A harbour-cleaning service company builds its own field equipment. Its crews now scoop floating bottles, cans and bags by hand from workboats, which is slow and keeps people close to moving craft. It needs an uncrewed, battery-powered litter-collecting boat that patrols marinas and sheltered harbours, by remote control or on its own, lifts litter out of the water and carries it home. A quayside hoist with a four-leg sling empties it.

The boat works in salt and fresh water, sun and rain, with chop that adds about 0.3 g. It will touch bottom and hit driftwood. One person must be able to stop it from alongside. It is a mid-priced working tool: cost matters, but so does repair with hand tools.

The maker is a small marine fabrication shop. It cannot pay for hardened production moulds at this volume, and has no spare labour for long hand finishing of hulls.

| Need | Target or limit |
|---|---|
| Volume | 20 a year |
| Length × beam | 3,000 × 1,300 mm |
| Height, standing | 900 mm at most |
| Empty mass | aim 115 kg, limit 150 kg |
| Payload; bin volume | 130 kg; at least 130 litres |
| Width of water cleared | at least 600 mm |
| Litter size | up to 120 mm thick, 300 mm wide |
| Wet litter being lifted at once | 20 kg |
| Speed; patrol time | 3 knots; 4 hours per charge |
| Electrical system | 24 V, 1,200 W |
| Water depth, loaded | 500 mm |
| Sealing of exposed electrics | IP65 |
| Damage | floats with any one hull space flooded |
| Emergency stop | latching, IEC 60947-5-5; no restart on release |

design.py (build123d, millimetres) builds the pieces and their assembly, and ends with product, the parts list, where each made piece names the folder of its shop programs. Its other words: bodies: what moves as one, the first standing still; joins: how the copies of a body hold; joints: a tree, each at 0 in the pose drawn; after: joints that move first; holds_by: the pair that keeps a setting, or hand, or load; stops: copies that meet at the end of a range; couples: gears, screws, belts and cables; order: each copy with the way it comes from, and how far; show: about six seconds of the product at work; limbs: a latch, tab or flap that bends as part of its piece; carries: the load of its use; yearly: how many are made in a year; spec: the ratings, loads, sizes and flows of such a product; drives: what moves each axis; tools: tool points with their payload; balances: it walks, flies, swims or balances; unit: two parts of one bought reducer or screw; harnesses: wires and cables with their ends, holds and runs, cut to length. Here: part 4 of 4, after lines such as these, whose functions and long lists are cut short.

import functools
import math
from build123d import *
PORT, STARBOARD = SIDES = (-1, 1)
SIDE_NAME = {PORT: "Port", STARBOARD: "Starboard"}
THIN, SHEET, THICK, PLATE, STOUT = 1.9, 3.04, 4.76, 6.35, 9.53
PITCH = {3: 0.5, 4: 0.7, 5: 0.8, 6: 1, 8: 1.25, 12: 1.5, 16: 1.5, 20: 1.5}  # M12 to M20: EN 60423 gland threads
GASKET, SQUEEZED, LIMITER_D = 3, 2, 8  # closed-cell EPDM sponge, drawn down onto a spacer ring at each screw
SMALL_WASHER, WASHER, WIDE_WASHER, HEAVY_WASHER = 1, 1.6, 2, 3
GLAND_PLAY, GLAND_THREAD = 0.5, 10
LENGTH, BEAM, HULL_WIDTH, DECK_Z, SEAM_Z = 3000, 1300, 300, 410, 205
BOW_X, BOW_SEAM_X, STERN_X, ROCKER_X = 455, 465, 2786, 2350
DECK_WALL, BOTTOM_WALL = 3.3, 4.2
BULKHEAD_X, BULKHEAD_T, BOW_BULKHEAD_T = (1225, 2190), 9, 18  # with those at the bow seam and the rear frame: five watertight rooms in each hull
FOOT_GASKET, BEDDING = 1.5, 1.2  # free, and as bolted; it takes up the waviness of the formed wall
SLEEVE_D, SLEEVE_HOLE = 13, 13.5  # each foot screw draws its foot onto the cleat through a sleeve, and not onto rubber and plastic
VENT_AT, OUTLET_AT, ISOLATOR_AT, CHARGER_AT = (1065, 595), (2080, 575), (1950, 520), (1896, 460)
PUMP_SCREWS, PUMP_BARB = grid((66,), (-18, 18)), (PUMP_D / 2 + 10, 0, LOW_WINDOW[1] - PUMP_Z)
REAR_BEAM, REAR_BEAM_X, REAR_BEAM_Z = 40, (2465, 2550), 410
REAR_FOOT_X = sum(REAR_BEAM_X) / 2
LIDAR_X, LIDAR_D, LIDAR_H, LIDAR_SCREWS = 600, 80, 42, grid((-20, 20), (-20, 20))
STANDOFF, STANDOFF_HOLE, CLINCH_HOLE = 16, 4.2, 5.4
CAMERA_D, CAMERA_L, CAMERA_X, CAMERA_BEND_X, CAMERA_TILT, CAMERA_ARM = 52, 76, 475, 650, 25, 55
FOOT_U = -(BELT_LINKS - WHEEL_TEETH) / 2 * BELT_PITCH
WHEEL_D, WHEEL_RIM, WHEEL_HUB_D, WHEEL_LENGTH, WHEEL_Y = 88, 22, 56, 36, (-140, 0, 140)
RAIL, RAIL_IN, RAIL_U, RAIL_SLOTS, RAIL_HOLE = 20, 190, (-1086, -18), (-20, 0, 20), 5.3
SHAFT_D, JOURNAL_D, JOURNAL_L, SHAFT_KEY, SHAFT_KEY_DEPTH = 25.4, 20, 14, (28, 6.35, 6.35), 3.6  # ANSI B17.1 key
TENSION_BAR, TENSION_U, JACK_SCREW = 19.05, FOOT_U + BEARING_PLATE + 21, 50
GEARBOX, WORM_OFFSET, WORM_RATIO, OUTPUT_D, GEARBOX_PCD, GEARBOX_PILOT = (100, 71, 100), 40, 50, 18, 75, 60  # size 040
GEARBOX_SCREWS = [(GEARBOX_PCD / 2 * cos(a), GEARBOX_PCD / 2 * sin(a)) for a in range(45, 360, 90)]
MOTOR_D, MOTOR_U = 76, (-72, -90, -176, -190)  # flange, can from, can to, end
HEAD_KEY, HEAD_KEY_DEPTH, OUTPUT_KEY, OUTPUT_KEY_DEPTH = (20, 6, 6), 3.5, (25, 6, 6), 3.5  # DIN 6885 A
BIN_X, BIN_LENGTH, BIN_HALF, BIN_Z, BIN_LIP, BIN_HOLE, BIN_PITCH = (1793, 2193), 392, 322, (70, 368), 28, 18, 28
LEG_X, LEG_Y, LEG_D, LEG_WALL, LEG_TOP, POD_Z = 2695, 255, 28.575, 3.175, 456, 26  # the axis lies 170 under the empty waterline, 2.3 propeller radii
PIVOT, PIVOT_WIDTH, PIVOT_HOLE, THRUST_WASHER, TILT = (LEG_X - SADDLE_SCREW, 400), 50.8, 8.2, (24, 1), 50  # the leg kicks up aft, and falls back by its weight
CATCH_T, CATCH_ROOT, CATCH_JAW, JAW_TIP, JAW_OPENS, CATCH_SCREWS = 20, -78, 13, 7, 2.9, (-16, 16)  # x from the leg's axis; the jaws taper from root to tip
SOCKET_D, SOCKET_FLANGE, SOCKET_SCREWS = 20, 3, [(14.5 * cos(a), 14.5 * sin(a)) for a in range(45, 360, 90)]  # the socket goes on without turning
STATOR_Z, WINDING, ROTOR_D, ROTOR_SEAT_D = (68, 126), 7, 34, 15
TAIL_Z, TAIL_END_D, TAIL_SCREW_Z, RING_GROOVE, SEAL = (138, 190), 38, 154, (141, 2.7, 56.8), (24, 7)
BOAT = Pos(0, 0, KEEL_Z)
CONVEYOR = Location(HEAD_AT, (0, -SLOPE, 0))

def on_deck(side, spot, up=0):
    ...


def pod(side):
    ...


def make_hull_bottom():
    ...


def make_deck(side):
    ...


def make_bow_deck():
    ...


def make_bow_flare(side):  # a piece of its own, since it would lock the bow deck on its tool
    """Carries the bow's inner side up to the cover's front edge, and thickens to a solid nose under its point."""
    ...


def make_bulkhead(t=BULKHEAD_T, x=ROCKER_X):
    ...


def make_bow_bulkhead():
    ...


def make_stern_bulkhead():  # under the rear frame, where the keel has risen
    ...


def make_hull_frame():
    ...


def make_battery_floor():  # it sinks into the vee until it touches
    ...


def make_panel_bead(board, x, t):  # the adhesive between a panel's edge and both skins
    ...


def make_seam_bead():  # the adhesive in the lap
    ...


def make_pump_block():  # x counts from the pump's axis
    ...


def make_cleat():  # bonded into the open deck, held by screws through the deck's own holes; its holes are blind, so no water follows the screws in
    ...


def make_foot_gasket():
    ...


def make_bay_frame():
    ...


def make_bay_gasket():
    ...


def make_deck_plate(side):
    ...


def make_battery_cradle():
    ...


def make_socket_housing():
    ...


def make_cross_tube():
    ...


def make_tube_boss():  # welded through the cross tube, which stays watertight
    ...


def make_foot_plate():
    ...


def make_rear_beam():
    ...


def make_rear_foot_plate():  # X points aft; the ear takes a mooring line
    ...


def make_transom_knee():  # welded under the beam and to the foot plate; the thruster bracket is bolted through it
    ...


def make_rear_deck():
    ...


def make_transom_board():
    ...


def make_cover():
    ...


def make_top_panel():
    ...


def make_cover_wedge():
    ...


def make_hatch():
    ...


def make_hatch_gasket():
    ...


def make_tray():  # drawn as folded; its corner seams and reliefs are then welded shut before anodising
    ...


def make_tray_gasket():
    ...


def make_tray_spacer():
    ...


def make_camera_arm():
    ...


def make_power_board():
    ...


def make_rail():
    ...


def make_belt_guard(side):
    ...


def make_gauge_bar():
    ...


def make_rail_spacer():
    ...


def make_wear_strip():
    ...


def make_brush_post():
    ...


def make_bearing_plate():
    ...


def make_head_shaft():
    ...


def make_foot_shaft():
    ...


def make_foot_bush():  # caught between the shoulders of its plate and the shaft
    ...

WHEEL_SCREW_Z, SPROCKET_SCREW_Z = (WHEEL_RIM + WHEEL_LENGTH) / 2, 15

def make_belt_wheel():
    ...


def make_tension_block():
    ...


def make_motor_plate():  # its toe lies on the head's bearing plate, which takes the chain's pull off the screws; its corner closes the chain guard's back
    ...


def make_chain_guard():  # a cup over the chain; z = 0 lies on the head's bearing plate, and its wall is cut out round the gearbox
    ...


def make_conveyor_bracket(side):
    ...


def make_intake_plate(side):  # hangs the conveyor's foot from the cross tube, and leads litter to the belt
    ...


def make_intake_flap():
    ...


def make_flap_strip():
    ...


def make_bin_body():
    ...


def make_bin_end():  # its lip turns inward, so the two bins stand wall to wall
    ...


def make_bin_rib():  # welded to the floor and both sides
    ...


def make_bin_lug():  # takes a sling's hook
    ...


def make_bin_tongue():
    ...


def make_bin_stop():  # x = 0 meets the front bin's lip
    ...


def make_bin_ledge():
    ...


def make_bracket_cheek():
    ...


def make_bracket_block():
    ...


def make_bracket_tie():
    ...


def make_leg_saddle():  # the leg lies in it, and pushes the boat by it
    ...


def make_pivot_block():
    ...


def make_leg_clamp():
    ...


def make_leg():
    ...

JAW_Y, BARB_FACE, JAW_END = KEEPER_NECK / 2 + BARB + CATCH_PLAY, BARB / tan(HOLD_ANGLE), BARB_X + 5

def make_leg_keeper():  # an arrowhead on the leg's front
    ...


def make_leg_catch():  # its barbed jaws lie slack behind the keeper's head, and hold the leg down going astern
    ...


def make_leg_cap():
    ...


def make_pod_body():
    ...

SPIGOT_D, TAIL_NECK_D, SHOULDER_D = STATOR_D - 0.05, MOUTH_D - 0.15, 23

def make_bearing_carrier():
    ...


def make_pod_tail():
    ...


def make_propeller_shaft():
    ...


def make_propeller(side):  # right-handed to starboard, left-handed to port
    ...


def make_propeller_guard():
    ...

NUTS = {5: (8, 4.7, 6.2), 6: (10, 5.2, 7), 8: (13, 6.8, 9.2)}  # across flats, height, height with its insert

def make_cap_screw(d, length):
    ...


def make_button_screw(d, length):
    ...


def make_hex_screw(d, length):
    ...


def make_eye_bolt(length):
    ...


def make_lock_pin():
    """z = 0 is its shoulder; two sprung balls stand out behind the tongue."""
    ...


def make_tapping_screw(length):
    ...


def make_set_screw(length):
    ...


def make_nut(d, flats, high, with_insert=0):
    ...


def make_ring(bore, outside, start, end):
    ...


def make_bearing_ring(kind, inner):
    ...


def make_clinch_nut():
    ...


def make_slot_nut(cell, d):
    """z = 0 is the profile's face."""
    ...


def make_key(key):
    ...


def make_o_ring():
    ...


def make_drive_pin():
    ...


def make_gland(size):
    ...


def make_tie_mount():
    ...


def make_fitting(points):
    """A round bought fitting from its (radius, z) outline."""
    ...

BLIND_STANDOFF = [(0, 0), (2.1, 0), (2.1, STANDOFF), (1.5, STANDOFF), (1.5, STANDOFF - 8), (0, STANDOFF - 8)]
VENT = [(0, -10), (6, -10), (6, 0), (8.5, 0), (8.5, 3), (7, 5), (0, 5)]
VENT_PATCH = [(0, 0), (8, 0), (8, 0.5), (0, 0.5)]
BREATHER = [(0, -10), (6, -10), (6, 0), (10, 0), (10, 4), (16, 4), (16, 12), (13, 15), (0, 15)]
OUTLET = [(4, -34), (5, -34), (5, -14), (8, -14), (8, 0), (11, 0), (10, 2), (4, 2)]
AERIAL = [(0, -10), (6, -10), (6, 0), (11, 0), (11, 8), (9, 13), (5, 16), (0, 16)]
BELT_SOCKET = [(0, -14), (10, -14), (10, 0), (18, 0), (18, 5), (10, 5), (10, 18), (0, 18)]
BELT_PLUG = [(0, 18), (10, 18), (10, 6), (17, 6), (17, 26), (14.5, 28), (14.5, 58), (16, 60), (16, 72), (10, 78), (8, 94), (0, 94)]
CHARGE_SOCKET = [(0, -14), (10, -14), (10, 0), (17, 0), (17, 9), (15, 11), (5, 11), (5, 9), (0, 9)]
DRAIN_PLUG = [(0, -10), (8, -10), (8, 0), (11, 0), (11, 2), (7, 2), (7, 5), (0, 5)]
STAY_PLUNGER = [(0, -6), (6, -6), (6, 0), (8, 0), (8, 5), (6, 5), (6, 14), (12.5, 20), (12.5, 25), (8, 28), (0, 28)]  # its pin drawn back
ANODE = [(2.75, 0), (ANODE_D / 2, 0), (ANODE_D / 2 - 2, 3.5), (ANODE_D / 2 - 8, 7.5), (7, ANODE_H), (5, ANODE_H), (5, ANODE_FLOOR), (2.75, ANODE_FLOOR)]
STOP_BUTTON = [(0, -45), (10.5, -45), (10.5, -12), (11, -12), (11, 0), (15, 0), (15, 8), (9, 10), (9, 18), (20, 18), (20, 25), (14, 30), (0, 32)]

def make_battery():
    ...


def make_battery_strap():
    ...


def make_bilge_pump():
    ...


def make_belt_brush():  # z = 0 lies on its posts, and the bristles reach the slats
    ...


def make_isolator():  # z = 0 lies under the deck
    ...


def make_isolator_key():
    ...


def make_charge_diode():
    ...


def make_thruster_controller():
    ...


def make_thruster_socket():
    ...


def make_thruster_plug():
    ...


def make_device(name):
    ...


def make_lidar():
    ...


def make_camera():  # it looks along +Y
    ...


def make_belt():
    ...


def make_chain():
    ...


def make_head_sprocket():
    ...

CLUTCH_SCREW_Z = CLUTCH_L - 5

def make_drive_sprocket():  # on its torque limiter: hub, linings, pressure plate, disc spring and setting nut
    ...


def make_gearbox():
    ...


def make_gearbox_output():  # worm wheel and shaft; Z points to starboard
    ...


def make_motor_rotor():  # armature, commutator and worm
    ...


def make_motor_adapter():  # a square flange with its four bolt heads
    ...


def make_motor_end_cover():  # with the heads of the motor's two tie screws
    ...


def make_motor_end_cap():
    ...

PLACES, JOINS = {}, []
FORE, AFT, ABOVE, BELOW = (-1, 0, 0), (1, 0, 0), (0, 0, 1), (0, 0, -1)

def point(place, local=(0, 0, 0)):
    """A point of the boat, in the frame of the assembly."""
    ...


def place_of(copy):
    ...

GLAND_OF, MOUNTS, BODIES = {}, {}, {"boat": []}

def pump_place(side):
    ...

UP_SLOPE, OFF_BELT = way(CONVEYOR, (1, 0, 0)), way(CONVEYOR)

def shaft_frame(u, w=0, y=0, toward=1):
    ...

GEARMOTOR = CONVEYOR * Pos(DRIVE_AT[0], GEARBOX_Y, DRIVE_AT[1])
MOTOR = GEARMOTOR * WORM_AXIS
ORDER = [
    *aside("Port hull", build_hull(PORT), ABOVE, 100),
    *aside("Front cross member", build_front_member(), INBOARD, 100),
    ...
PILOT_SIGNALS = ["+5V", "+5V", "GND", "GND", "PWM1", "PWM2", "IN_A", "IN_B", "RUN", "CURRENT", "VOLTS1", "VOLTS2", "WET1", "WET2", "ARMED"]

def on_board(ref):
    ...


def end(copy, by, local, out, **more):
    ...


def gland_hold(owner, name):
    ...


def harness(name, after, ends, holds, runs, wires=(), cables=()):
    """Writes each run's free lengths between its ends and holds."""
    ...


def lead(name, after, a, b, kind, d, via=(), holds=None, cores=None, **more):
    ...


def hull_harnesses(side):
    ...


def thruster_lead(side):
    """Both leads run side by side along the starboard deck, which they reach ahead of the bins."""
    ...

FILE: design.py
def tray_harnesses():
    usb = lambda y: end("Computer-1", "JST PH 4", (-50, y, 14), FORE, row=[0, 1, 0], fitted_in_place=True, keyed="by label; the ports are alike")
    bus = [[net, str(k), str(k), colour, amps] for k, (net, colour, amps) in enumerate((("VBUS", "red", 0.5), ("D-", "white", 0.01), ("D+", "green", 0.01), ("GND", "black", 0.5)), 1)]
    colours = {"+5V": "red", "GND": "black"}
    camera = lambda n: end(f"Camera-{n}", "lead", (CAMERA_D / 2, -20, CAMERA_D / 2 + 2), AFT)
    loom = lambda name, a, b, via, nets, size, amps: harness(name, "Radio-1", {"a": a, "b": b}, {}, [{"via": ["a", *via, "b"], "cover": "twisted"} if len(nets) < 5 else ["a", *via, "b"]],
                                                           [[net, f"a.{k}", f"b.{k}", f"{size} {colours.get(net, 'red' if net[0] == '+' else 'white')}", amps] for k, net in enumerate(nets, 1)])
    across = {"row": [0, 1, 0], "keyed": "by label"}  # like plugs have no coding
    return [
        loom("Autopilot", on_board("J9"), end("Autopilot-1", "JST GH 15", (40, -6, 8), AFT, **across), [], PILOT_SIGNALS, "AWG28", 0.5),
        loom("Stop report", on_board("J11"), end("Autopilot-1", "JST GH 2", (30, -22, 8), (0, -1, 0), row=[1, 0, 0]), [], ["READY", "GND"], "AWG28", 0.01),
        loom("Computer supply", on_board("J8"), end("Computer-1", "Micro-Fit 2x1", (50, -20, 12), AFT, **across), [], ["+12V", "GND"], "AWG20", 2),
        loom("Computer link", end("Autopilot-1", "JST GH 3", (40, 14, 8), AFT, **across), end("Computer-1", "JST GH 3", (50, -40, 12), AFT, **across), [[842, 20, 496]], ["TX>RX", "RX>TX", "GND"], "AWG28", 0.01),
        loom("Radio link", end("Radio-1", "JST GH 3", (25, 0, 8), AFT, **across), end("Autopilot-1", "JST GH 3", (18, -22, 8), (0, -1, 0), row=[1, 0, 0]), [], ["+5V", "SBUS", "GND"], "AWG28", 0.2),
        lead("Front camera", "@Electronics", camera(1), usb(14), "dark red USB cable", 5.5, [[488, 66, 470], "gland"], {"gland": gland_hold("Tray", "Front camera")}, cores=bus),
        lead("Belt camera", "@Electronics", camera(2), usb(-34), "USB cable", 5.5, [[670, -170, 420], [640, -215, 460], "gland", [630, -20, 494]], {"gland": gland_hold("Tray", "Belt camera")}, cores=bus),
        lead("Lidar", "Tray gasket-2", end("Lidar-1", "lead", (0, 0, 0), BELOW), usb(-10), "USB cable", 4, [[590, 30, 490], [625, 70, 490]], cores=bus),
        lead("Satellite aerial", "Tray gasket-2", end("Satellite aerial-1", "lead", (0, 0, -10), BELOW), end("Autopilot-1", "SMA", (-40, 0, 10), FORE), "RG178 coax", 1.8, [[650, 10, 500], [675, -15, 490]], amps=0.02),
        lead("Modem aerial", "Tray gasket-2", end("Link aerial-1", "lead", (0, 2.5, -10), BELOW), end("Computer-1", "SMA", (-50, 38, 14), FORE), "RG178 coax", 1.8, [[645, 128, 515], [655, 122, 488]], amps=0.02),
        lead("Radio aerial", "Tray gasket-2", end("Link aerial-1", "lead", (0, -2.5, -10), BELOW), end("Radio-1", "SMA", (-25, 0, 8), FORE), "RG178 coax", 1.8, [[685, 80, 520], [685, -20, 520], [665, -70, 498]], amps=0.02),
    ]


STATOR = [(ROTOR_D / 2 + 0.6, STATOR_Z[0] - WINDING), (28, STATOR_Z[0] - WINDING), (28, STATOR_Z[0]), (SPIGOT_D / 2, STATOR_Z[0]),
          (SPIGOT_D / 2, STATOR_Z[1]), (28, STATOR_Z[1]), (28, STATOR_Z[1] + WINDING), (ROTOR_D / 2 + 0.6, STATOR_Z[1] + WINDING)]


def copies(piece, shape):
    return [BOAT * place * shape for place in PLACES[piece]]


if __name__ == "__main__":
    assembly = Compound(children=[
        *copies("Hull bottom", make_hull_bottom()),  # Hull bottom
        *copies("Port deck", make_deck(PORT)),  # Port deck
        *copies("Starboard deck", make_deck(STARBOARD)),  # Starboard deck
        *copies("Bow deck", make_bow_deck()),  # Bow deck
        *copies("Port bow flare", make_bow_flare(PORT)),  # Port bow flare
        *copies("Starboard bow flare", make_bow_flare(STARBOARD)),  # Starboard bow flare
        *copies("Bow bulkhead", make_bow_bulkhead()),  # Bow bulkhead
        *copies("Bulkhead", make_bulkhead()),  # Bulkhead
        *copies("Hull frame", make_hull_frame()),  # Hull frame
        *copies("Battery floor", make_battery_floor()),  # Battery floor
        *copies("Stern bulkhead", make_stern_bulkhead()),  # Stern bulkhead
        *copies("Pump block", make_pump_block()),  # Pump block
        *copies("Cleat", make_cleat()),  # Cleat
        *copies("Foot gasket", make_foot_gasket()),  # Foot gasket
        *copies("Bay frame", make_bay_frame()),  # Bay frame
        *copies("Bay gasket", make_bay_gasket()),  # Bay gasket
        *copies("Port deck plate", make_deck_plate(PORT)),  # Port deck plate
        *copies("Starboard deck plate", make_deck_plate(STARBOARD)),  # Starboard deck plate
        *copies("Battery cradle", make_battery_cradle()),  # Battery cradle
        *copies("Socket housing", make_socket_housing()),  # Socket housing
        *copies("Cross tube", make_cross_tube()),  # Cross tube
        *copies("Tube boss", make_tube_boss()),  # Tube boss
        *copies("Foot plate", make_foot_plate()),  # Foot plate
        *copies("Rear beam", make_rear_beam()),  # Rear beam
        *copies("Rear foot plate", make_rear_foot_plate()),  # Rear foot plate
        *copies("Transom knee", make_transom_knee()),  # Transom knee
        *copies("Rear deck", make_rear_deck()),  # Rear deck
        *copies("Transom board", make_transom_board()),  # Transom board
        *copies("Cover", make_cover()),  # Cover
        *copies("Top panel", make_top_panel()),  # Top panel
        *copies("Cover wedge", make_cover_wedge()),  # Cover wedge
        *copies("Hatch", make_hatch()),  # Hatch
        *copies("Hatch gasket", make_hatch_gasket()),  # Hatch gasket
        *copies("Tray", make_tray()),  # Tray
        *copies("Tray gasket", make_tray_gasket()),  # Tray gasket
        *copies("Tray spacer", make_tray_spacer()),  # Tray spacer
        *copies("Camera arm", make_camera_arm()),  # Camera arm
        *copies("Power board", make_power_board()),  # Power board
        *copies("Rail", make_rail()),  # Rail
        *copies("Port belt guard", make_belt_guard(PORT)),  # Port belt guard
        *copies("Starboard belt guard", make_belt_guard(STARBOARD)),  # Starboard belt guard
        *copies("Rail spacer", make_rail_spacer()),  # Rail spacer
        *copies("Wear strip", make_wear_strip()),  # Wear strip
        *copies("Brush post", make_brush_post()),  # Brush post
        *copies("Bearing plate", make_bearing_plate()),  # Bearing plate
        *copies("Head shaft", make_head_shaft()),  # Head shaft
        *copies("Foot shaft", make_foot_shaft()),  # Foot shaft
        *copies("Foot bush", make_foot_bush()),  # Foot bush
        *copies("Belt wheel", make_belt_wheel()),  # Belt wheel
        *copies("Tension block", make_tension_block()),  # Tension block
        *copies("Motor plate", make_motor_plate()),  # Motor plate
        *copies("Chain guard", make_chain_guard()),  # Chain guard
        *copies("Port conveyor bracket", make_conveyor_bracket(PORT)),  # Port conveyor bracket
        *copies("Starboard conveyor bracket", make_conveyor_bracket(STARBOARD)),  # Starboard conveyor bracket
        *copies("Port intake plate", make_intake_plate(PORT)),  # Port intake plate
        *copies("Starboard intake plate", make_intake_plate(STARBOARD)),  # Starboard intake plate
        *copies("Gauge bar", make_gauge_bar()),  # Gauge bar
        *copies("Intake flap", make_intake_flap()),  # Intake flap
        *copies("Flap strip", make_flap_strip()),  # Flap strip
        *copies("Bin body", make_bin_body()),  # Bin body
        *copies("Bin end", make_bin_end()),  # Bin end
        *copies("Bin rib", make_bin_rib()),  # Bin rib
        *copies("Bin lug", make_bin_lug()),  # Bin lug
        *copies("Bin ledge", make_bin_ledge()),  # Bin ledge
        *copies("Bin tongue", make_bin_tongue()),  # Bin tongue
        *copies("Bin stop", make_bin_stop()),  # Bin stop
        *copies("Bracket cheek", make_bracket_cheek()),  # Bracket cheek
        *copies("Bracket block", make_bracket_block()),  # Bracket block
        *copies("Bracket tie", make_bracket_tie()),  # Bracket tie
        *copies("Leg saddle", make_leg_saddle()),  # Leg saddle
        *copies("Pivot block", make_pivot_block()),  # Pivot block
        *copies("Leg clamp", make_leg_clamp()),  # Leg clamp
        *copies("Leg", make_leg()),  # Leg
        *copies("Leg keeper", make_leg_keeper()),  # Leg keeper
        *copies("Leg catch", make_leg_catch()),  # Leg catch
        *copies("Leg cap", make_leg_cap()),  # Leg cap
        *copies("Pod body", make_pod_body()),  # Pod body
        *copies("Bearing carrier", make_bearing_carrier()),  # Bearing carrier
        *copies("Pod tail", make_pod_tail()),  # Pod tail
        *copies("Propeller shaft", make_propeller_shaft()),  # Propeller shaft
        *copies("Port propeller", make_propeller(PORT)),  # Port propeller
        *copies("Starboard propeller", make_propeller(STARBOARD)),  # Starboard propeller
        *copies("Propeller guard", make_propeller_guard()),  # Propeller guard
        *copies("Seam bead", make_seam_bead()),  # Seam bead
        *copies("Bow bead", make_panel_bead(make_bow_bulkhead(), BOW_SEAM_X, BOW_BULKHEAD_T)),  # Bow bead
        *copies("Panel bead", make_panel_bead(make_bulkhead(), BULKHEAD_X[0], BULKHEAD_T)),  # Panel bead
        *copies("Stern bead", make_panel_bead(make_stern_bulkhead(), REAR_FOOT_X, BULKHEAD_T)),  # Stern bead
        *copies("Belt brush", make_belt_brush()),  # Belt brush
        *copies("Belt", make_belt()),  # Belt
        *copies("Chain", make_chain()),  # Chain
        *copies("Drive sprocket", make_drive_sprocket()),  # Drive sprocket
        *copies("Head sprocket", make_head_sprocket()),  # Head sprocket
        *copies("Gearbox", make_gearbox()),  # Gearbox
        *copies("Gearbox output", make_gearbox_output()),  # Gearbox output
        *copies("Motor adapter", make_motor_adapter()),  # Motor adapter
        *copies("Motor flange", make_ring(10.1, MOTOR_D + 2, MOTOR_U[1], MOTOR_U[0])),  # Motor flange
        *copies("Motor stator", make_ring(54, MOTOR_D, MOTOR_U[2], MOTOR_U[1])),  # Motor stator
        *copies("Motor end cap", make_motor_end_cap()),  # Motor end cap
        *copies("Motor end cover", make_motor_end_cover()),  # Motor end cover
        *copies("Motor rotor", make_motor_rotor()),  # Motor rotor
        *copies("Head bearing inner ring", make_bearing_ring("6004", True)),  # Head bearing inner ring
        *copies("Head bearing outer ring", make_bearing_ring("6004", False)),  # Head bearing outer ring
        *copies("Pod bearing inner ring", make_bearing_ring("6001", True)),  # Pod bearing inner ring
        *copies("Pod bearing outer ring", make_bearing_ring("6001", False)),  # Pod bearing outer ring
        *copies("Thruster stator", make_fitting(STATOR)),  # Thruster stator
        *copies("Thruster rotor", make_ring(ROTOR_SEAT_D, ROTOR_D, *STATOR_Z)),  # Thruster rotor
        *copies("Thruster controller", make_thruster_controller()),  # Thruster controller
        *copies("Thruster socket", make_thruster_socket()),  # Thruster socket
        *copies("Thruster plug", make_thruster_plug()),  # Thruster plug
        *copies("Anode", make_fitting(ANODE)),  # Anode
        *copies("Lip seal", make_ring(12, SEAL[0], 0, SEAL[1])),  # Lip seal
        *copies("Pod O-ring", make_o_ring()),  # Pod O-ring
        *copies("Drive pin", make_drive_pin()),  # Drive pin
        *copies("Battery", make_battery()),  # Battery
        *copies("Battery strap", make_battery_strap()),  # Battery strap
        *copies("Bilge pump", make_bilge_pump()),  # Bilge pump
        *copies("Isolator", make_isolator()),  # Isolator
        *copies("Isolator nut", make_ring(20, 38, 0, 12)),  # Isolator nut
        *copies("Isolator key", make_isolator_key()),  # Isolator key
        *copies("Charge socket", make_fitting(CHARGE_SOCKET)),  # Charge socket
        *copies("Charge diode", make_charge_diode()),  # Charge diode
        *copies("Belt socket", make_fitting(BELT_SOCKET)),  # Belt socket
        *copies("Belt plug", make_fitting(BELT_PLUG)),  # Belt plug
        *copies("Breather", make_fitting(BREATHER)),  # Breather
        *copies("Deck vent", make_fitting(VENT)),  # Deck vent
        *copies("Vent patch", make_fitting(VENT_PATCH)),  # Vent patch
        *copies("Drain plug", make_fitting(DRAIN_PLUG)),  # Drain plug
        *copies("Bilge outlet", make_fitting(OUTLET)),  # Bilge outlet
        *copies("Stop button", make_fitting(STOP_BUTTON)),  # Stop button
        *copies("Stop button nut", make_ring(22, 29, 0, 6)),  # Stop button nut
        *copies("Computer", make_device("Computer")),  # Computer
        *copies("Autopilot", make_device("Autopilot")),  # Autopilot
        *copies("Radio", make_device("Radio")),  # Radio
        *copies("Lidar", make_lidar()),  # Lidar
        *copies("Camera", make_camera()),  # Camera
        *copies("Satellite aerial", make_fitting(AERIAL)),  # Satellite aerial
        *copies("Link aerial", make_fitting(AERIAL)),  # Link aerial
        *copies("Gland M12", make_gland(12)),  # Gland M12
        *copies("Lock nut M12", make_nut(12, 17, 5)),  # Lock nut M12
        *copies("Gland M16", make_gland(16)),  # Gland M16
        *copies("Lock nut M16", make_nut(16, 22, 5)),  # Lock nut M16
        *copies("Gland M20", make_gland(20)),  # Gland M20
        *copies("Lock nut M20", make_nut(20, 26, 5)),  # Lock nut M20
        *copies("Tie mount", make_tie_mount()),  # Tie mount
        *copies("Slot nut M5", make_slot_nut(RAIL, 5)),  # Slot nut M5
        *copies("Slot nut M8", make_slot_nut(REAR_BEAM, 8)),  # Slot nut M8
        *copies("Wheel key", make_key(SHAFT_KEY)),  # Wheel key
        *copies("Head key", make_key(HEAD_KEY)),  # Head key
        *copies("Output key", make_key(OUTPUT_KEY)),  # Output key
        *copies("Cap screw M3x8", make_cap_screw(3, 8)),  # Cap screw M3x8
        *copies("Cap screw M5x16", make_cap_screw(5, 16)),  # Cap screw M5x16
        *copies("Cap screw M5x20", make_cap_screw(5, 20)),  # Cap screw M5x20
        *copies("Cap screw M5x25", make_cap_screw(5, 25)),  # Cap screw M5x25
        *copies("Cap screw M5x30", make_cap_screw(5, 30)),  # Cap screw M5x30
        *copies("Cap screw M5x65", make_cap_screw(5, 65)),  # Cap screw M5x65
        *copies("Cap screw M8x45", make_cap_screw(8, 45)),  # Cap screw M8x45
        *copies("Cap screw M8x80", make_cap_screw(8, 80)),  # Cap screw M8x80
        *copies("Button screw M4x8", make_button_screw(4, 8)),  # Button screw M4x8
        *copies("Button screw M4x16", make_button_screw(4, 16)),  # Button screw M4x16
        *copies("Button screw M5x8", make_button_screw(5, 8)),  # Button screw M5x8
        *copies("Button screw M5x10", make_button_screw(5, 10)),  # Button screw M5x10
        *copies("Button screw M5x12", make_button_screw(5, 12)),  # Button screw M5x12
        *copies("Button screw M5x16", make_button_screw(5, 16)),  # Button screw M5x16
        *copies("Button screw M5x30", make_button_screw(5, 30)),  # Button screw M5x30
        *copies("Button screw M6x16", make_button_screw(6, 16)),  # Button screw M6x16
        *copies("Button screw M8x12", make_button_screw(8, 12)),  # Button screw M8x12
        *copies("Button screw M8x16", make_button_screw(8, 16)),  # Button screw M8x16
        *copies("Button screw M8x20", make_button_screw(8, 20)),  # Button screw M8x20
        *copies("Button screw M8x25", make_button_screw(8, 25)),  # Button screw M8x25
        *copies("Button screw M8x35", make_button_screw(8, 35)),  # Button screw M8x35
        *copies("Set screw M6x8", make_set_screw(8)),  # Set screw M6x8
        *copies("Set screw M6x12", make_set_screw(12)),  # Set screw M6x12
        *copies("Tapping screw 4.2x19", make_tapping_screw(19)),  # Tapping screw 4.2x19
        *copies("Tapping screw 4.2x32", make_tapping_screw(32)),  # Tapping screw 4.2x32
        *copies("Camera screw", make_cap_screw(6.35, 9.5)),  # Camera screw
        *copies("Jack screw", make_hex_screw(6, JACK_SCREW)),  # Jack screw
        *copies("Towing eye", make_eye_bolt(25)),  # Towing eye
        *copies("Lock pin", make_lock_pin()),  # Lock pin
        *copies("Stay pin", make_fitting(STAY_PLUNGER)),  # Stay pin
        *copies("Sealing screw M4x10", make_button_screw(4, 10)),  # Sealing screw M4x10
        *copies("Sealing screw M6x30", make_cap_screw(6, 30)),  # Sealing screw M6x30
        *copies("Washer M5", make_ring(5.3, 10, 0, SMALL_WASHER)),  # Washer M5
        *copies("Heavy washer", make_ring(6.4, 17, 0, HEAVY_WASHER)),  # Heavy washer
        *copies("Wide washer M8", make_ring(8.4, 24, 0, WIDE_WASHER)),  # Wide washer M8
        *copies("Thrust washer", make_ring(8.4, THRUST_WASHER[0], 0, THRUST_WASHER[1])),  # Thrust washer
        *copies("Foot sleeve", make_ring(8.4, SLEEVE_D, -DECK_WALL - BEDDING, 0)),  # Foot sleeve
        *copies("Bay spacer", make_ring(5.3, LIMITER_D, 0, SQUEEZED)),  # Bay spacer
        *copies("Rim spacer", make_ring(4.3, LIMITER_D, 0, SQUEEZED)),  # Rim spacer
        *copies("Nut M5", make_nut(5, *NUTS[5])),  # Nut M5
        *copies("Nut M8", make_nut(8, *NUTS[8])),  # Nut M8
        *copies("Jam nut M6", make_nut(6, *NUTS[6][:2])),  # Jam nut M6
        *copies("Washer M8", make_ring(8.4, 16, 0, WASHER)),  # Washer M8
        *copies("Clinch nut", make_clinch_nut()),  # Clinch nut
        *copies("Standoff", make_fitting(BLIND_STANDOFF)),  # Standoff
        *copies("Insert", make_ring(4, 5, -6, 0)),  # Insert
    ])


def made(name, material, finish, **more):
    return {name: {"folder": name.lower().replace(" ", "_"), "material": material, "finish": finish, **more}}


def bought(name, what, finish="stainless steel", **more):
    return {name: {"bought": what, "finish": finish, **more}}


def thread(male, d, start, stop, pitch=None):
    ends = [[0, 0, z] if not isinstance(z, (list, tuple)) else list(z) for z in (start, stop)]
    return {"male": male, "d": d, "pitch": pitch or PITCH[d], "from": ends[0], "to": ends[1]}


def hub_thread(bore, z):
    return thread(False, 6, (bore / 2 + 10, 0, z), (bore / 2 + 3, 0, z))


SHEET_ALLOY, BAR_ALLOY, PROFILE_ALLOY, STAINLESS = "aluminium 5052-H32", "aluminium 6061-T6", "aluminium 6063-T6", "stainless steel 316"
HULL_GREY, WHITE, ORANGE, SILVER, BLACK = "#dfe2e4 plastic", "#e9ebee paint", "#fa6a2e paint", "aluminium", "black anodised"
GEARMOTOR_NAME = "worm gearbox size 040, 50:1, 39 N m, with DC motor 24 V 200 W 1800 rpm, IP66"
CLUTCH_NAME = "stainless friction torque limiter 58, bore 18 with keyway, set to 34 N m, with plate sprocket 06B-1 of 25 teeth"
ISOLATOR_NAME, STOP_NAME = "battery isolator with key, 48 V 100 A, IP67", "emergency stop button 22 mm, latching, 1 NC, 24 V 3 A, IP67"
HEAD_BEARING_NAME = "sealed stainless ball bearing 6004-2RS, 20 x 42 x 12"
POD_MOTOR_NAME = "frameless brushless motor 60 x 58, 24 V 430 W 2200 rpm"
ADHESIVE = "gap-filling methacrylate resin adhesive"
TO_STARBOARD = [0, 1, 0]
THRUSTERS = [(n, side, SIDE_NAME[side].lower()) for n, side in enumerate(SIDES, 1)]


def jaw(n, name, side):
    """One jaw of a leg's catch, which bends outward about its root."""
    root = (CATCH_ROOT, side * (JAW_Y + CATCH_JAW / 2), 0)
    low, high = sorted((side, side * PIVOT_WIDTH / 2))
    return {"name": f"{name} catch's {SIDE_NAME[side].lower()} jaw", "of": f"Leg catch-{n}", "box": [[CATCH_ROOT, low, -CATCH_T], [0, high, CATCH_T]],
            "at": point(place_of(f"Leg catch-{n}"), root), "axis": [0, 0, side], "range": [0, JAW_OPENS]}


product = {
    "name": "Neo litter-collecting catamaran",
    "yearly": 20,
    "pieces": {
        **made("Hull bottom", "ASA", HULL_GREY),
        **made("Port deck", "ASA", HULL_GREY),
        **made("Starboard deck", "ASA", HULL_GREY),
        **made("Bow deck", "ASA", HULL_GREY),
        **made("Port bow flare", "PA12", HULL_GREY),
        **made("Starboard bow flare", "PA12", HULL_GREY),
        **made("Bow bulkhead", "plywood", "plywood"),
        **made("Bulkhead", "plywood", "plywood"),
        **made("Hull frame", "plywood", "plywood"),
        **made("Battery floor", "plywood", "plywood"),
        **made("Stern bulkhead", "plywood", "plywood"),
        **made("Pump block", "plywood", "plywood"),
        **made("Cleat", BAR_ALLOY, SILVER),
        **made("Foot gasket", "rubber EPDM", "black rubber"),
        **made("Bay frame", SHEET_ALLOY, BLACK),
        **made("Bay gasket", "foam", "black rubber"),
        **made("Port deck plate", SHEET_ALLOY, WHITE),
        **made("Starboard deck plate", SHEET_ALLOY, WHITE),
        **made("Battery cradle", SHEET_ALLOY, SILVER),
        **made("Socket housing", "PA12", "white plastic"),
        **made("Cross tube", BAR_ALLOY, SILVER),
        **made("Tube boss", BAR_ALLOY, SILVER),
        **made("Foot plate", SHEET_ALLOY, SILVER),
        **made("Rear beam", PROFILE_ALLOY, SILVER),
        **made("Rear foot plate", SHEET_ALLOY, SILVER),
        **made("Transom knee", SHEET_ALLOY, SILVER),
        **made("Rear deck", SHEET_ALLOY, WHITE),
        **made("Transom board", "plywood", "black paint"),
        **made("Cover", SHEET_ALLOY, ORANGE, inside="#c9cdd0 paint"),
        **made("Top panel", SHEET_ALLOY, ORANGE),
        **made("Cover wedge", "PA12", "white plastic"),
        **made("Hatch", SHEET_ALLOY, ORANGE),
        **made("Hatch gasket", "foam", "black rubber"),
        **made("Tray", SHEET_ALLOY, SILVER),
        **made("Tray gasket", "foam", "black rubber"),
        **made("Tray spacer", "acetal (POM)", "black plastic"),
        **made("Camera arm", SHEET_ALLOY, BLACK),
        **made("Power board", "FR4", "green plastic"),
        **made("Rail", PROFILE_ALLOY, SILVER),
        **made("Port belt guard", SHEET_ALLOY, SILVER),
        **made("Starboard belt guard", SHEET_ALLOY, SILVER),
        **made("Rail spacer", BAR_ALLOY, SILVER),
        **made("Wear strip", "HDPE", "white plastic"),
        **made("Brush post", BAR_ALLOY, SILVER),
        **made("Bearing plate", BAR_ALLOY, SILVER),
        **made("Head shaft", STAINLESS, "stainless steel"),
        **made("Foot shaft", STAINLESS, "stainless steel"),
        **made("Foot bush", "acetal (POM)", "white plastic"),
        **made("Belt wheel", "acetal (POM)", "black plastic"),
        **made("Tension block", BAR_ALLOY, SILVER),
        **made("Motor plate", SHEET_ALLOY, SILVER),
        **made("Chain guard", "PA12", "black plastic"),
        **made("Port conveyor bracket", SHEET_ALLOY, SILVER),
        **made("Starboard conveyor bracket", SHEET_ALLOY, SILVER),
        **made("Port intake plate", SHEET_ALLOY, SILVER),
        **made("Starboard intake plate", SHEET_ALLOY, SILVER),
        **made("Gauge bar", BAR_ALLOY, SILVER),
        **made("Intake flap", "rubber EPDM", "black rubber"),
        **made("Flap strip", SHEET_ALLOY, SILVER),
        **made("Bin body", SHEET_ALLOY, WHITE),
        **made("Bin end", SHEET_ALLOY, WHITE),
        **made("Bin rib", BAR_ALLOY, WHITE),
        **made("Bin lug", SHEET_ALLOY, WHITE),
        **made("Bin ledge", BAR_ALLOY, SILVER),
        **made("Bin tongue", SHEET_ALLOY, SILVER),
        **made("Bin stop", SHEET_ALLOY, SILVER),
        **made("Bracket cheek", SHEET_ALLOY, BLACK),
        **made("Bracket block", BAR_ALLOY, BLACK),
        **made("Bracket tie", BAR_ALLOY, BLACK),
        **made("Leg saddle", BAR_ALLOY, BLACK),
        **made("Pivot block", BAR_ALLOY, BLACK),
        **made("Leg clamp", BAR_ALLOY, BLACK),
        **made("Leg", BAR_ALLOY, BLACK),
        **made("Leg keeper", SHEET_ALLOY, BLACK),
        **made("Leg catch", "acetal (POM)", "black plastic"),
        **made("Leg cap", BAR_ALLOY, BLACK),
        **made("Pod body", BAR_ALLOY, BLACK),
        **made("Bearing carrier", BAR_ALLOY, SILVER),
        **made("Pod tail", BAR_ALLOY, BLACK),
        **made("Propeller shaft", STAINLESS, "stainless steel"),
        **made("Port propeller", "PA12", "black plastic"),
        **made("Starboard propeller", "PA12", "black plastic"),
        **made("Propeller guard", "PA12", "black plastic"),
        **bought("Seam bead", "marine polyurethane adhesive for hull-to-deck joints", HULL_GREY, material="rubber"),
        **bought("Bow bead", f"{ADHESIVE}, for the bow bulkhead", HULL_GREY, material="resin"),
        **bought("Panel bead", f"{ADHESIVE}, for one panel", HULL_GREY, material="resin"),
        **bought("Stern bead", f"{ADHESIVE}, for the stern bulkhead", HULL_GREY, material="resin"),
        **bought("Belt brush", "strip brush 340 long with nylon bristles, in an aluminium holder", "#a4a7ab plastic", grams=150),
        **bought("Belt", "chain-edge conveyor belt 374 wide, 78 links of 31.75, open polypropylene slats, 13 cleats", "#a4a7ab plastic", grams=5100),

        **bought("Chain", "roller chain 06B-1, 48 links, coated", "blackened steel", grams=200),
        **bought("Drive sprocket", CLUTCH_NAME, grams=490, threads=[hub_thread(OUTPUT_D, CLUTCH_SCREW_Z)]),
        **bought("Head sprocket", "stainless sprocket 06B-1, 18 teeth, bore 20 with keyway", grams=210, threads=[hub_thread(JOURNAL_D, SPROCKET_SCREW_Z)]),
        **bought("Gearbox", GEARMOTOR_NAME, "#1d3aa8 paint", grams=1510,
                 threads=[thread(False, 6, (u, GEARBOX[1] / 2, w), (u, GEARBOX[1] / 2 - 11, w)) for u, w in GEARBOX_SCREWS]),
        **bought("Gearbox output", GEARMOTOR_NAME, "steel", grams=850),
        **bought("Motor adapter", GEARMOTOR_NAME, SILVER, grams=140),
        **bought("Motor flange", GEARMOTOR_NAME, "black paint", grams=180),
        **bought("Motor stator", GEARMOTOR_NAME, "zinc steel", grams=950),
        **bought("Motor end cap", GEARMOTOR_NAME, "black paint", grams=120),
        **bought("Motor end cover", GEARMOTOR_NAME, "zinc steel", grams=40),
        **bought("Motor rotor", GEARMOTOR_NAME, "steel", grams=850),
        **bought("Head bearing inner ring", HEAD_BEARING_NAME, grams=20),
        **bought("Head bearing outer ring", HEAD_BEARING_NAME, grams=50),
        **bought("Pod bearing inner ring", "BEARING 6001"),
        **bought("Pod bearing outer ring", "BEARING 6001"),
        **bought("Thruster stator", POD_MOTOR_NAME, "copper", grams=780),
        **bought("Thruster rotor", POD_MOTOR_NAME, "steel", grams=320),
        **bought("Thruster controller", "potted reversing brushless controller 24 V 40 A with opto-isolated input", "#20508c plastic", grams=130),
        **bought("Thruster socket", "four-pole flange socket with gasket and wire clamp, 25 A, IP68", "black plastic", grams=30, threads=[thread(True, SOCKET_D, SOCKET_FLANGE + 5, SOCKET_FLANGE + 16)]),
        **bought("Thruster plug", "four-pole angled cable plug, 25 A, IP68", "black plastic", grams=55, threads=[thread(False, 20, 5, 16)]),
        **bought("Anode", "zinc button anode 44 x 10", "zinc", material="zinc", grams=70),
        **bought("Lip seal", "shaft seal DIN 3760 12x24x7 NBR", "black rubber", material="rubber NBR", grams=5),
        **bought("Pod O-ring", "ORING 56x2", "black rubber", material="rubber NBR"),
        **bought("Drive pin", "ISO2338 4x24"),
        **bought("Battery", "LiFePO4 battery pack 25.6 V 50 Ah with protection board, thermistor and 40 A fuse", "black plastic", grams=10800),
        **bought("Battery strap", "webbing strap 38 mm with cam buckle", "black fabric", material="fabric", grams=90),
        **bought("Bilge pump", "automatic bilge pump 24 V 36 W with level switch and 10 mm barb", "#c0281e plastic", grams=380),
        **bought("Isolator", ISOLATOR_NAME, "black plastic", grams=160, threads=[thread(True, 20, 0, 24)]),
        **bought("Isolator nut", ISOLATOR_NAME, "#1c2f86 plastic", grams=12, threads=[thread(False, 20, 0, 12)]),
        **bought("Isolator key", ISOLATOR_NAME, "#2452b4 plastic", grams=30, threads=[thread(False, 20, 16, 25)]),
        **bought("Charge socket", "two-pole charging socket M20, 25 A, IP68, with cap", "black plastic", grams=25, threads=[thread(True, 20, 0, -14)]),
        **bought("Charge diode", "potted ideal-diode module 60 V 25 A with 15 A blade fuse and two sockets", "black plastic", grams=50),
        **bought("Belt socket", "two-pole deck socket, 25 A, IP68", "black plastic", grams=30, threads=[thread(True, 20, 0, -14), thread(True, 20, 6, 18)]),
        **bought("Belt plug", "two-pole cable plug, 25 A, IP68", "black plastic", grams=60, threads=[thread(False, 20, 6, 18)]),
        **bought("Breather", "membrane breather M12 with hood", "black plastic", grams=12, threads=[thread(True, 12, 0, -10)]),
        **bought("Deck vent", "membrane vent M12", "grey plastic", grams=4, threads=[thread(True, 12, 0, -10)]),
        **bought("Vent patch", "self-adhesive vent membrane 16, watertight to 0.1 bar", "white plastic", grams=0.1),
        **bought("Drain plug", "drain socket M16 with screw plug and seal", "grey plastic", grams=6, threads=[thread(True, 16, 0, -10)]),
        **bought("Bilge outlet", "skin fitting M16 with check valve and hose barb", "grey plastic", grams=10, threads=[thread(True, 16, 0, -14)]),
        **bought("Stop button", STOP_NAME, "#b01c1c plastic", grams=50, threads=[thread(True, 22, 0, -12, 1)]),
        **bought("Stop button nut", STOP_NAME, "black plastic", grams=3, threads=[thread(False, 22, 0, 6, 1)]),
        **bought("Computer", "vision computer with 4G modem, 12 V 15 W", BLACK, grams=450),
        **bought("Autopilot", "autopilot with inertial sensor, compass and satellite receiver, 5 V 3 W", "dark grey plastic", grams=75),
        **bought("Radio", "radio control receiver 2.4 GHz, 5 V 1 W", "black plastic", grams=30),
        **bought("Lidar", "360 degree lidar, 5 V 2.5 W, IP65, with base seal", "black plastic", grams=190, threads=[thread(False, 3, (*screw, 0), (*screw, 8)) for screw in LIDAR_SCREWS]),
        **bought("Camera", "USB camera 1080p 60 Hz, 5 V 2 W, IP67", "black plastic", grams=180, threads=[thread(False, 6.35, 0, 9, 1.27)]),
        **bought("Satellite aerial", "satellite aerial, M12 stud, with base seal", "white plastic", grams=25, threads=[thread(True, 12, 0, -10)]),
        **bought("Link aerial", "4G and 2.4 GHz aerial, M12 stud, with base seal", "white plastic", grams=25, threads=[thread(True, 12, 0, -10)]),
        **bought("Gland M12", "nylon cable gland M12x1.5, IP68", "black plastic", grams=4, threads=[thread(True, 12, 0, -GLAND_THREAD)]),
        **bought("Lock nut M12", "nylon gland lock nut M12x1.5", "black plastic", grams=1, threads=[thread(False, 12, 0, 5)]),
        **bought("Gland M16", "nylon cable gland M16x1.5, IP68", "black plastic", grams=7, threads=[thread(True, 16, 0, -GLAND_THREAD)]),
        **bought("Lock nut M16", "nylon gland lock nut M16x1.5", "black plastic", grams=2, threads=[thread(False, 16, 0, 5)]),
        **bought("Gland M20", "nylon cable gland M20x1.5, IP68", "black plastic", grams=11, threads=[thread(True, 20, 0, -GLAND_THREAD)]),
        **bought("Lock nut M20", "nylon gland lock nut M20x1.5", "black plastic", grams=3, threads=[thread(False, 20, 0, 5)]),
        **bought("Tie mount", "cable tie mount 24 x 24", "black plastic", material="PA6", grams=2),
        **bought("Slot nut M5", "stainless slot nut M5 for slot 6", grams=3, threads=[thread(False, 5, -0.4, -5.5)]),
        **bought("Slot nut M8", "stainless slot nut M8 for slot 8", grams=18, threads=[thread(False, 8, -0.4, -11.6)]),
        **bought("Wheel key", "stainless parallel key 6.35 x 6.35 x 28", grams=8),
        **bought("Head key", "stainless parallel key DIN 6885 A 6 x 6 x 20", grams=5),
        **bought("Output key", "stainless parallel key DIN 6885 A 6 x 6 x 25", grams=7),
        **bought("Cap screw M3x8", "ISO4762 M3x8"),
        **bought("Cap screw M5x16", "ISO4762 M5x16"),
        **bought("Cap screw M5x20", "ISO4762 M5x20"),
        **bought("Cap screw M5x25", "ISO4762 M5x25"),
        **bought("Cap screw M5x30", "ISO4762 M5x30"),
        **bought("Cap screw M5x65", "ISO4762 M5x65"),
        **bought("Cap screw M8x45", "ISO4762 M8x45"),
        **bought("Cap screw M8x80", "ISO4762 M8x80"),
        **bought("Button screw M4x8", "ISO7380 M4x8", ORANGE),
        **bought("Button screw M4x16", "ISO7380 M4x16"),
        **bought("Button screw M5x8", "ISO7380 M5x8"),
        **bought("Button screw M5x10", "ISO7380 M5x10"),
        **bought("Button screw M5x12", "ISO7380 M5x12"),
        **bought("Button screw M5x16", "ISO7380 M5x16"),
        **bought("Button screw M5x30", "ISO7380 M5x30"),
        **bought("Button screw M6x16", "ISO7380 M6x16"),
        **bought("Button screw M8x12", "ISO7380 M8x12"),
        **bought("Button screw M8x16", "ISO7380 M8x16"),
        **bought("Button screw M8x20", "ISO7380 M8x20"),
        **bought("Button screw M8x25", "ISO7380 M8x25"),
        **bought("Button screw M8x35", "ISO7380 M8x35"),
        **bought("Set screw M6x8", "ISO4026 M6x8"),
        **bought("Set screw M6x12", "ISO4026 M6x12"),
        **bought("Tapping screw 4.2x19", "TAPPING 4.2x19"),
        **bought("Tapping screw 4.2x32", "TAPPING 4.2x32"),
        **bought("Camera screw", "stainless socket cap screw 1/4-20 x 3/8", grams=5, threads=[thread(True, 6.35, 0, -9.5, 1.27)]),
        **bought("Jack screw", "ISO4017 M6x50"),
        **bought("Towing eye", "stainless collar eye bolt M8 x 25", grams=55, threads=[thread(True, 8, 0, -25)]),
        **bought("Lock pin", "stainless spring ball lock pin 6 x 5 with push button", grams=25),
        **bought("Stay pin", "stainless indexing plunger M12x1.5, pin 6, with rest position", grams=35, threads=[thread(True, 12, 0, -6)]),
        **bought("Sealing screw M4x10", "stainless self-sealing button screw M4x10", grams=1.3, threads=[thread(True, 4, 0, -10)]),
        **bought("Sealing screw M6x30", "stainless self-sealing socket cap screw M6x30", grams=8, threads=[thread(True, 6, 0, -30)]),
        **bought("Washer M5", "ISO7089 M5"),
        **bought("Heavy washer", "stainless heavy washer DIN 7349 6.4", grams=4.5),
        **bought("Wide washer M8", "stainless wide washer ISO 7093 M8", grams=6),
        **bought("Thrust washer", "acetal thrust washer 24 x 8.4 x 1", "black plastic", material="acetal (POM)", grams=0.6),
        **bought("Foot sleeve", "stainless spacer ring 13 x 8.4 x 4.5", grams=2.8),
        **bought("Bay spacer", "stainless spacer ring 8 x 5.3 x 2", grams=0.5),
        **bought("Rim spacer", "stainless spacer ring 8 x 4.3 x 2", grams=0.6),
        **bought("Nut M5", "ISO7040 M5"),
        **bought("Nut M8", "ISO7040 M8"),
        **bought("Jam nut M6", "ISO4032 M6"),
        **bought("Washer M8", "ISO7089 M8"),
        **bought("Clinch nut", "CLINCH M4"),
        **bought("Standoff", "stainless blind self-clinching standoff M3, 16 long", grams=1.4, threads=[thread(False, 3, STANDOFF, STANDOFF - 8)]),
        **bought("Insert", "INSERT M4x6", "brass"),
    },
    "bodies": BODIES,
    # Welds are TIG. Glue is polyurethane in the hulls' laps, methacrylate inside them, retaining compound on round seats, and a sticky back on gaskets.
    # Every machine screw without a lock nut is set with threadlocker
    "joins": JOINS,
    "joints": [
        {"name": "belt", "type": "hinge", "on": "boat", "moves": "head shaft", "at": point(CONVEYOR), "axis": TO_STARBOARD},
        {"name": "belt foot", "type": "hinge", "on": "boat", "moves": "foot shaft", "at": point(shaft_frame(FOOT_U)), "axis": TO_STARBOARD},
        {"name": "gearbox", "type": "hinge", "on": "boat", "moves": "gearbox output", "at": point(GEARMOTOR), "axis": TO_STARBOARD},
        {"name": "belt motor", "type": "hinge", "on": "boat", "moves": "belt motor rotor", "at": point(MOTOR), "axis": UP_SLOPE},
        *[{"name": f"{name} tilt", "type": "hinge", "on": "boat", "moves": f"{name} leg", "at": point(Pos(PIVOT[0], side * LEG_Y, PIVOT[1])), "axis": [0, -1, 0], "range": [0, TILT],
           "holds_by": [f"Leg catch-{n}", f"Leg keeper-{n}"], "after": {jaw(n, name, s)["name"]: JAW_OPENS for s in SIDES}} for n, side, name in THRUSTERS],
        *[{"name": f"{name} propeller", "type": "hinge", "on": f"{name} leg", "moves": f"{name} propeller", "at": point(pod(side), (0, 0, TAIL_Z[0])), "axis": list(AFT)}
          for _, side, name in THRUSTERS],
    ],
    "limbs": [jaw(n, name, side) for n, _, name in THRUSTERS for side in SIDES],
    "stops": [{"joint": f"{name} tilt", "at": angle, "between": [f"Leg-{n}", stop]}
              for n, _, name in THRUSTERS for angle, stop in ((0, f"Leg saddle-{n}"), (TILT, f"Bracket tie-{2 * n}"))],
    "couples": [
        *[{"follows": "belt foot", "drive": "belt", "between": [f"Belt wheel-{n + len(WHEEL_Y)}", f"Belt wheel-{n}"], "belt": "Belt-1"} for n in (1, 2, 3)],
        {"follows": "gearbox", "drive": "belt", "between": ["Drive sprocket-1", "Head sprocket-1"], "belt": "Chain-1"},
        {"follows": "belt motor", "drive": "gearbox", "ratio": WORM_RATIO, "between": ["Motor rotor-1", "Gearbox output-1"], "unit": True},
    ],
    "drives": [
        # 1.06 N m x 50 x 0.55 through the worm, x 18 / 25 through the chain: the belt pulls 480 N at 0.21 m/s.
        # The gearbox gives 29 of its rated 39 N m; in a jam the limiter slips at 34, which is 24 at the head
        {"joint": "belt", "by": ["Motor stator-1", "Motor rotor-1"], "rated": 20, "peak": 24, "speed": 300},
        # Direct drive: about 125 N each at rest and 90 at 3 knots, with the controllers set to 17 A from the supply
        {"joint": "port propeller", "by": ["Thruster stator-1", "Thruster rotor-1"], "rated": 1.6, "peak": 3.2, "speed": 13200},
        {"joint": "starboard propeller", "by": ["Thruster stator-2", "Thruster rotor-2"], "rated": 1.6, "peak": 3.2, "speed": 13200},
    ],
    "tools": [{"on": f"Bin body-{n}", "at": point(Pos(x, 0, BIN_Z[0] + THIN)), "payload_kg": 130 / len(BIN_X)} for n, x in enumerate(BIN_X, 1)],  # what the boat bears; light litter fills the 148 litres sooner
    "carries": [{"on": ["Bin body-1", "Bin body-2"], "newtons": 1280}],  # afloat, the hulls bear this along their length and not on their keels
    "balances": True,  # it floats: 175 deep when empty; with 130 kg 250 deep, and 4 degrees down by the stern. A flooded room heels the empty boat 2.4 degrees at most
    "harnesses": [*hull_harnesses(PORT), *hull_harnesses(STARBOARD), *map(thruster_lead, SIDES), *tray_harnesses()],
    "order": ORDER,
    "show": [
        {"move": {"port propeller": 720, "starboard propeller": -720}, "seconds": 1, "steady": True},
        {"move": {"port propeller": 2880, "starboard propeller": -2880, "belt": 900}, "seconds": 3, "steady": True},
        {"move": {"port propeller": 1800, "starboard propeller": -3960, "belt": 1350}, "seconds": 1.5, "steady": True},
        {"move": {jaw(n, name, side)["name"]: JAW_OPENS for n, _, name in THRUSTERS for side in SIDES}, "seconds": 0.2},
        {"move": {"port tilt": TILT, "starboard tilt": TILT}, "seconds": 1},
    ],
    "spec": {"size": [LENGTH, BEAM, None], "grams": 115000, "volts": 24, "watts": 1200, "ip": 65,
             "flows": [{"of": "water", "bar": 0.1, "in": point(pump_place(side) * Pos(3, 0), PUMP_BARB), "out": point(on_deck(side, OUTLET_AT)), "bore": 7} for side in SIDES]},
}
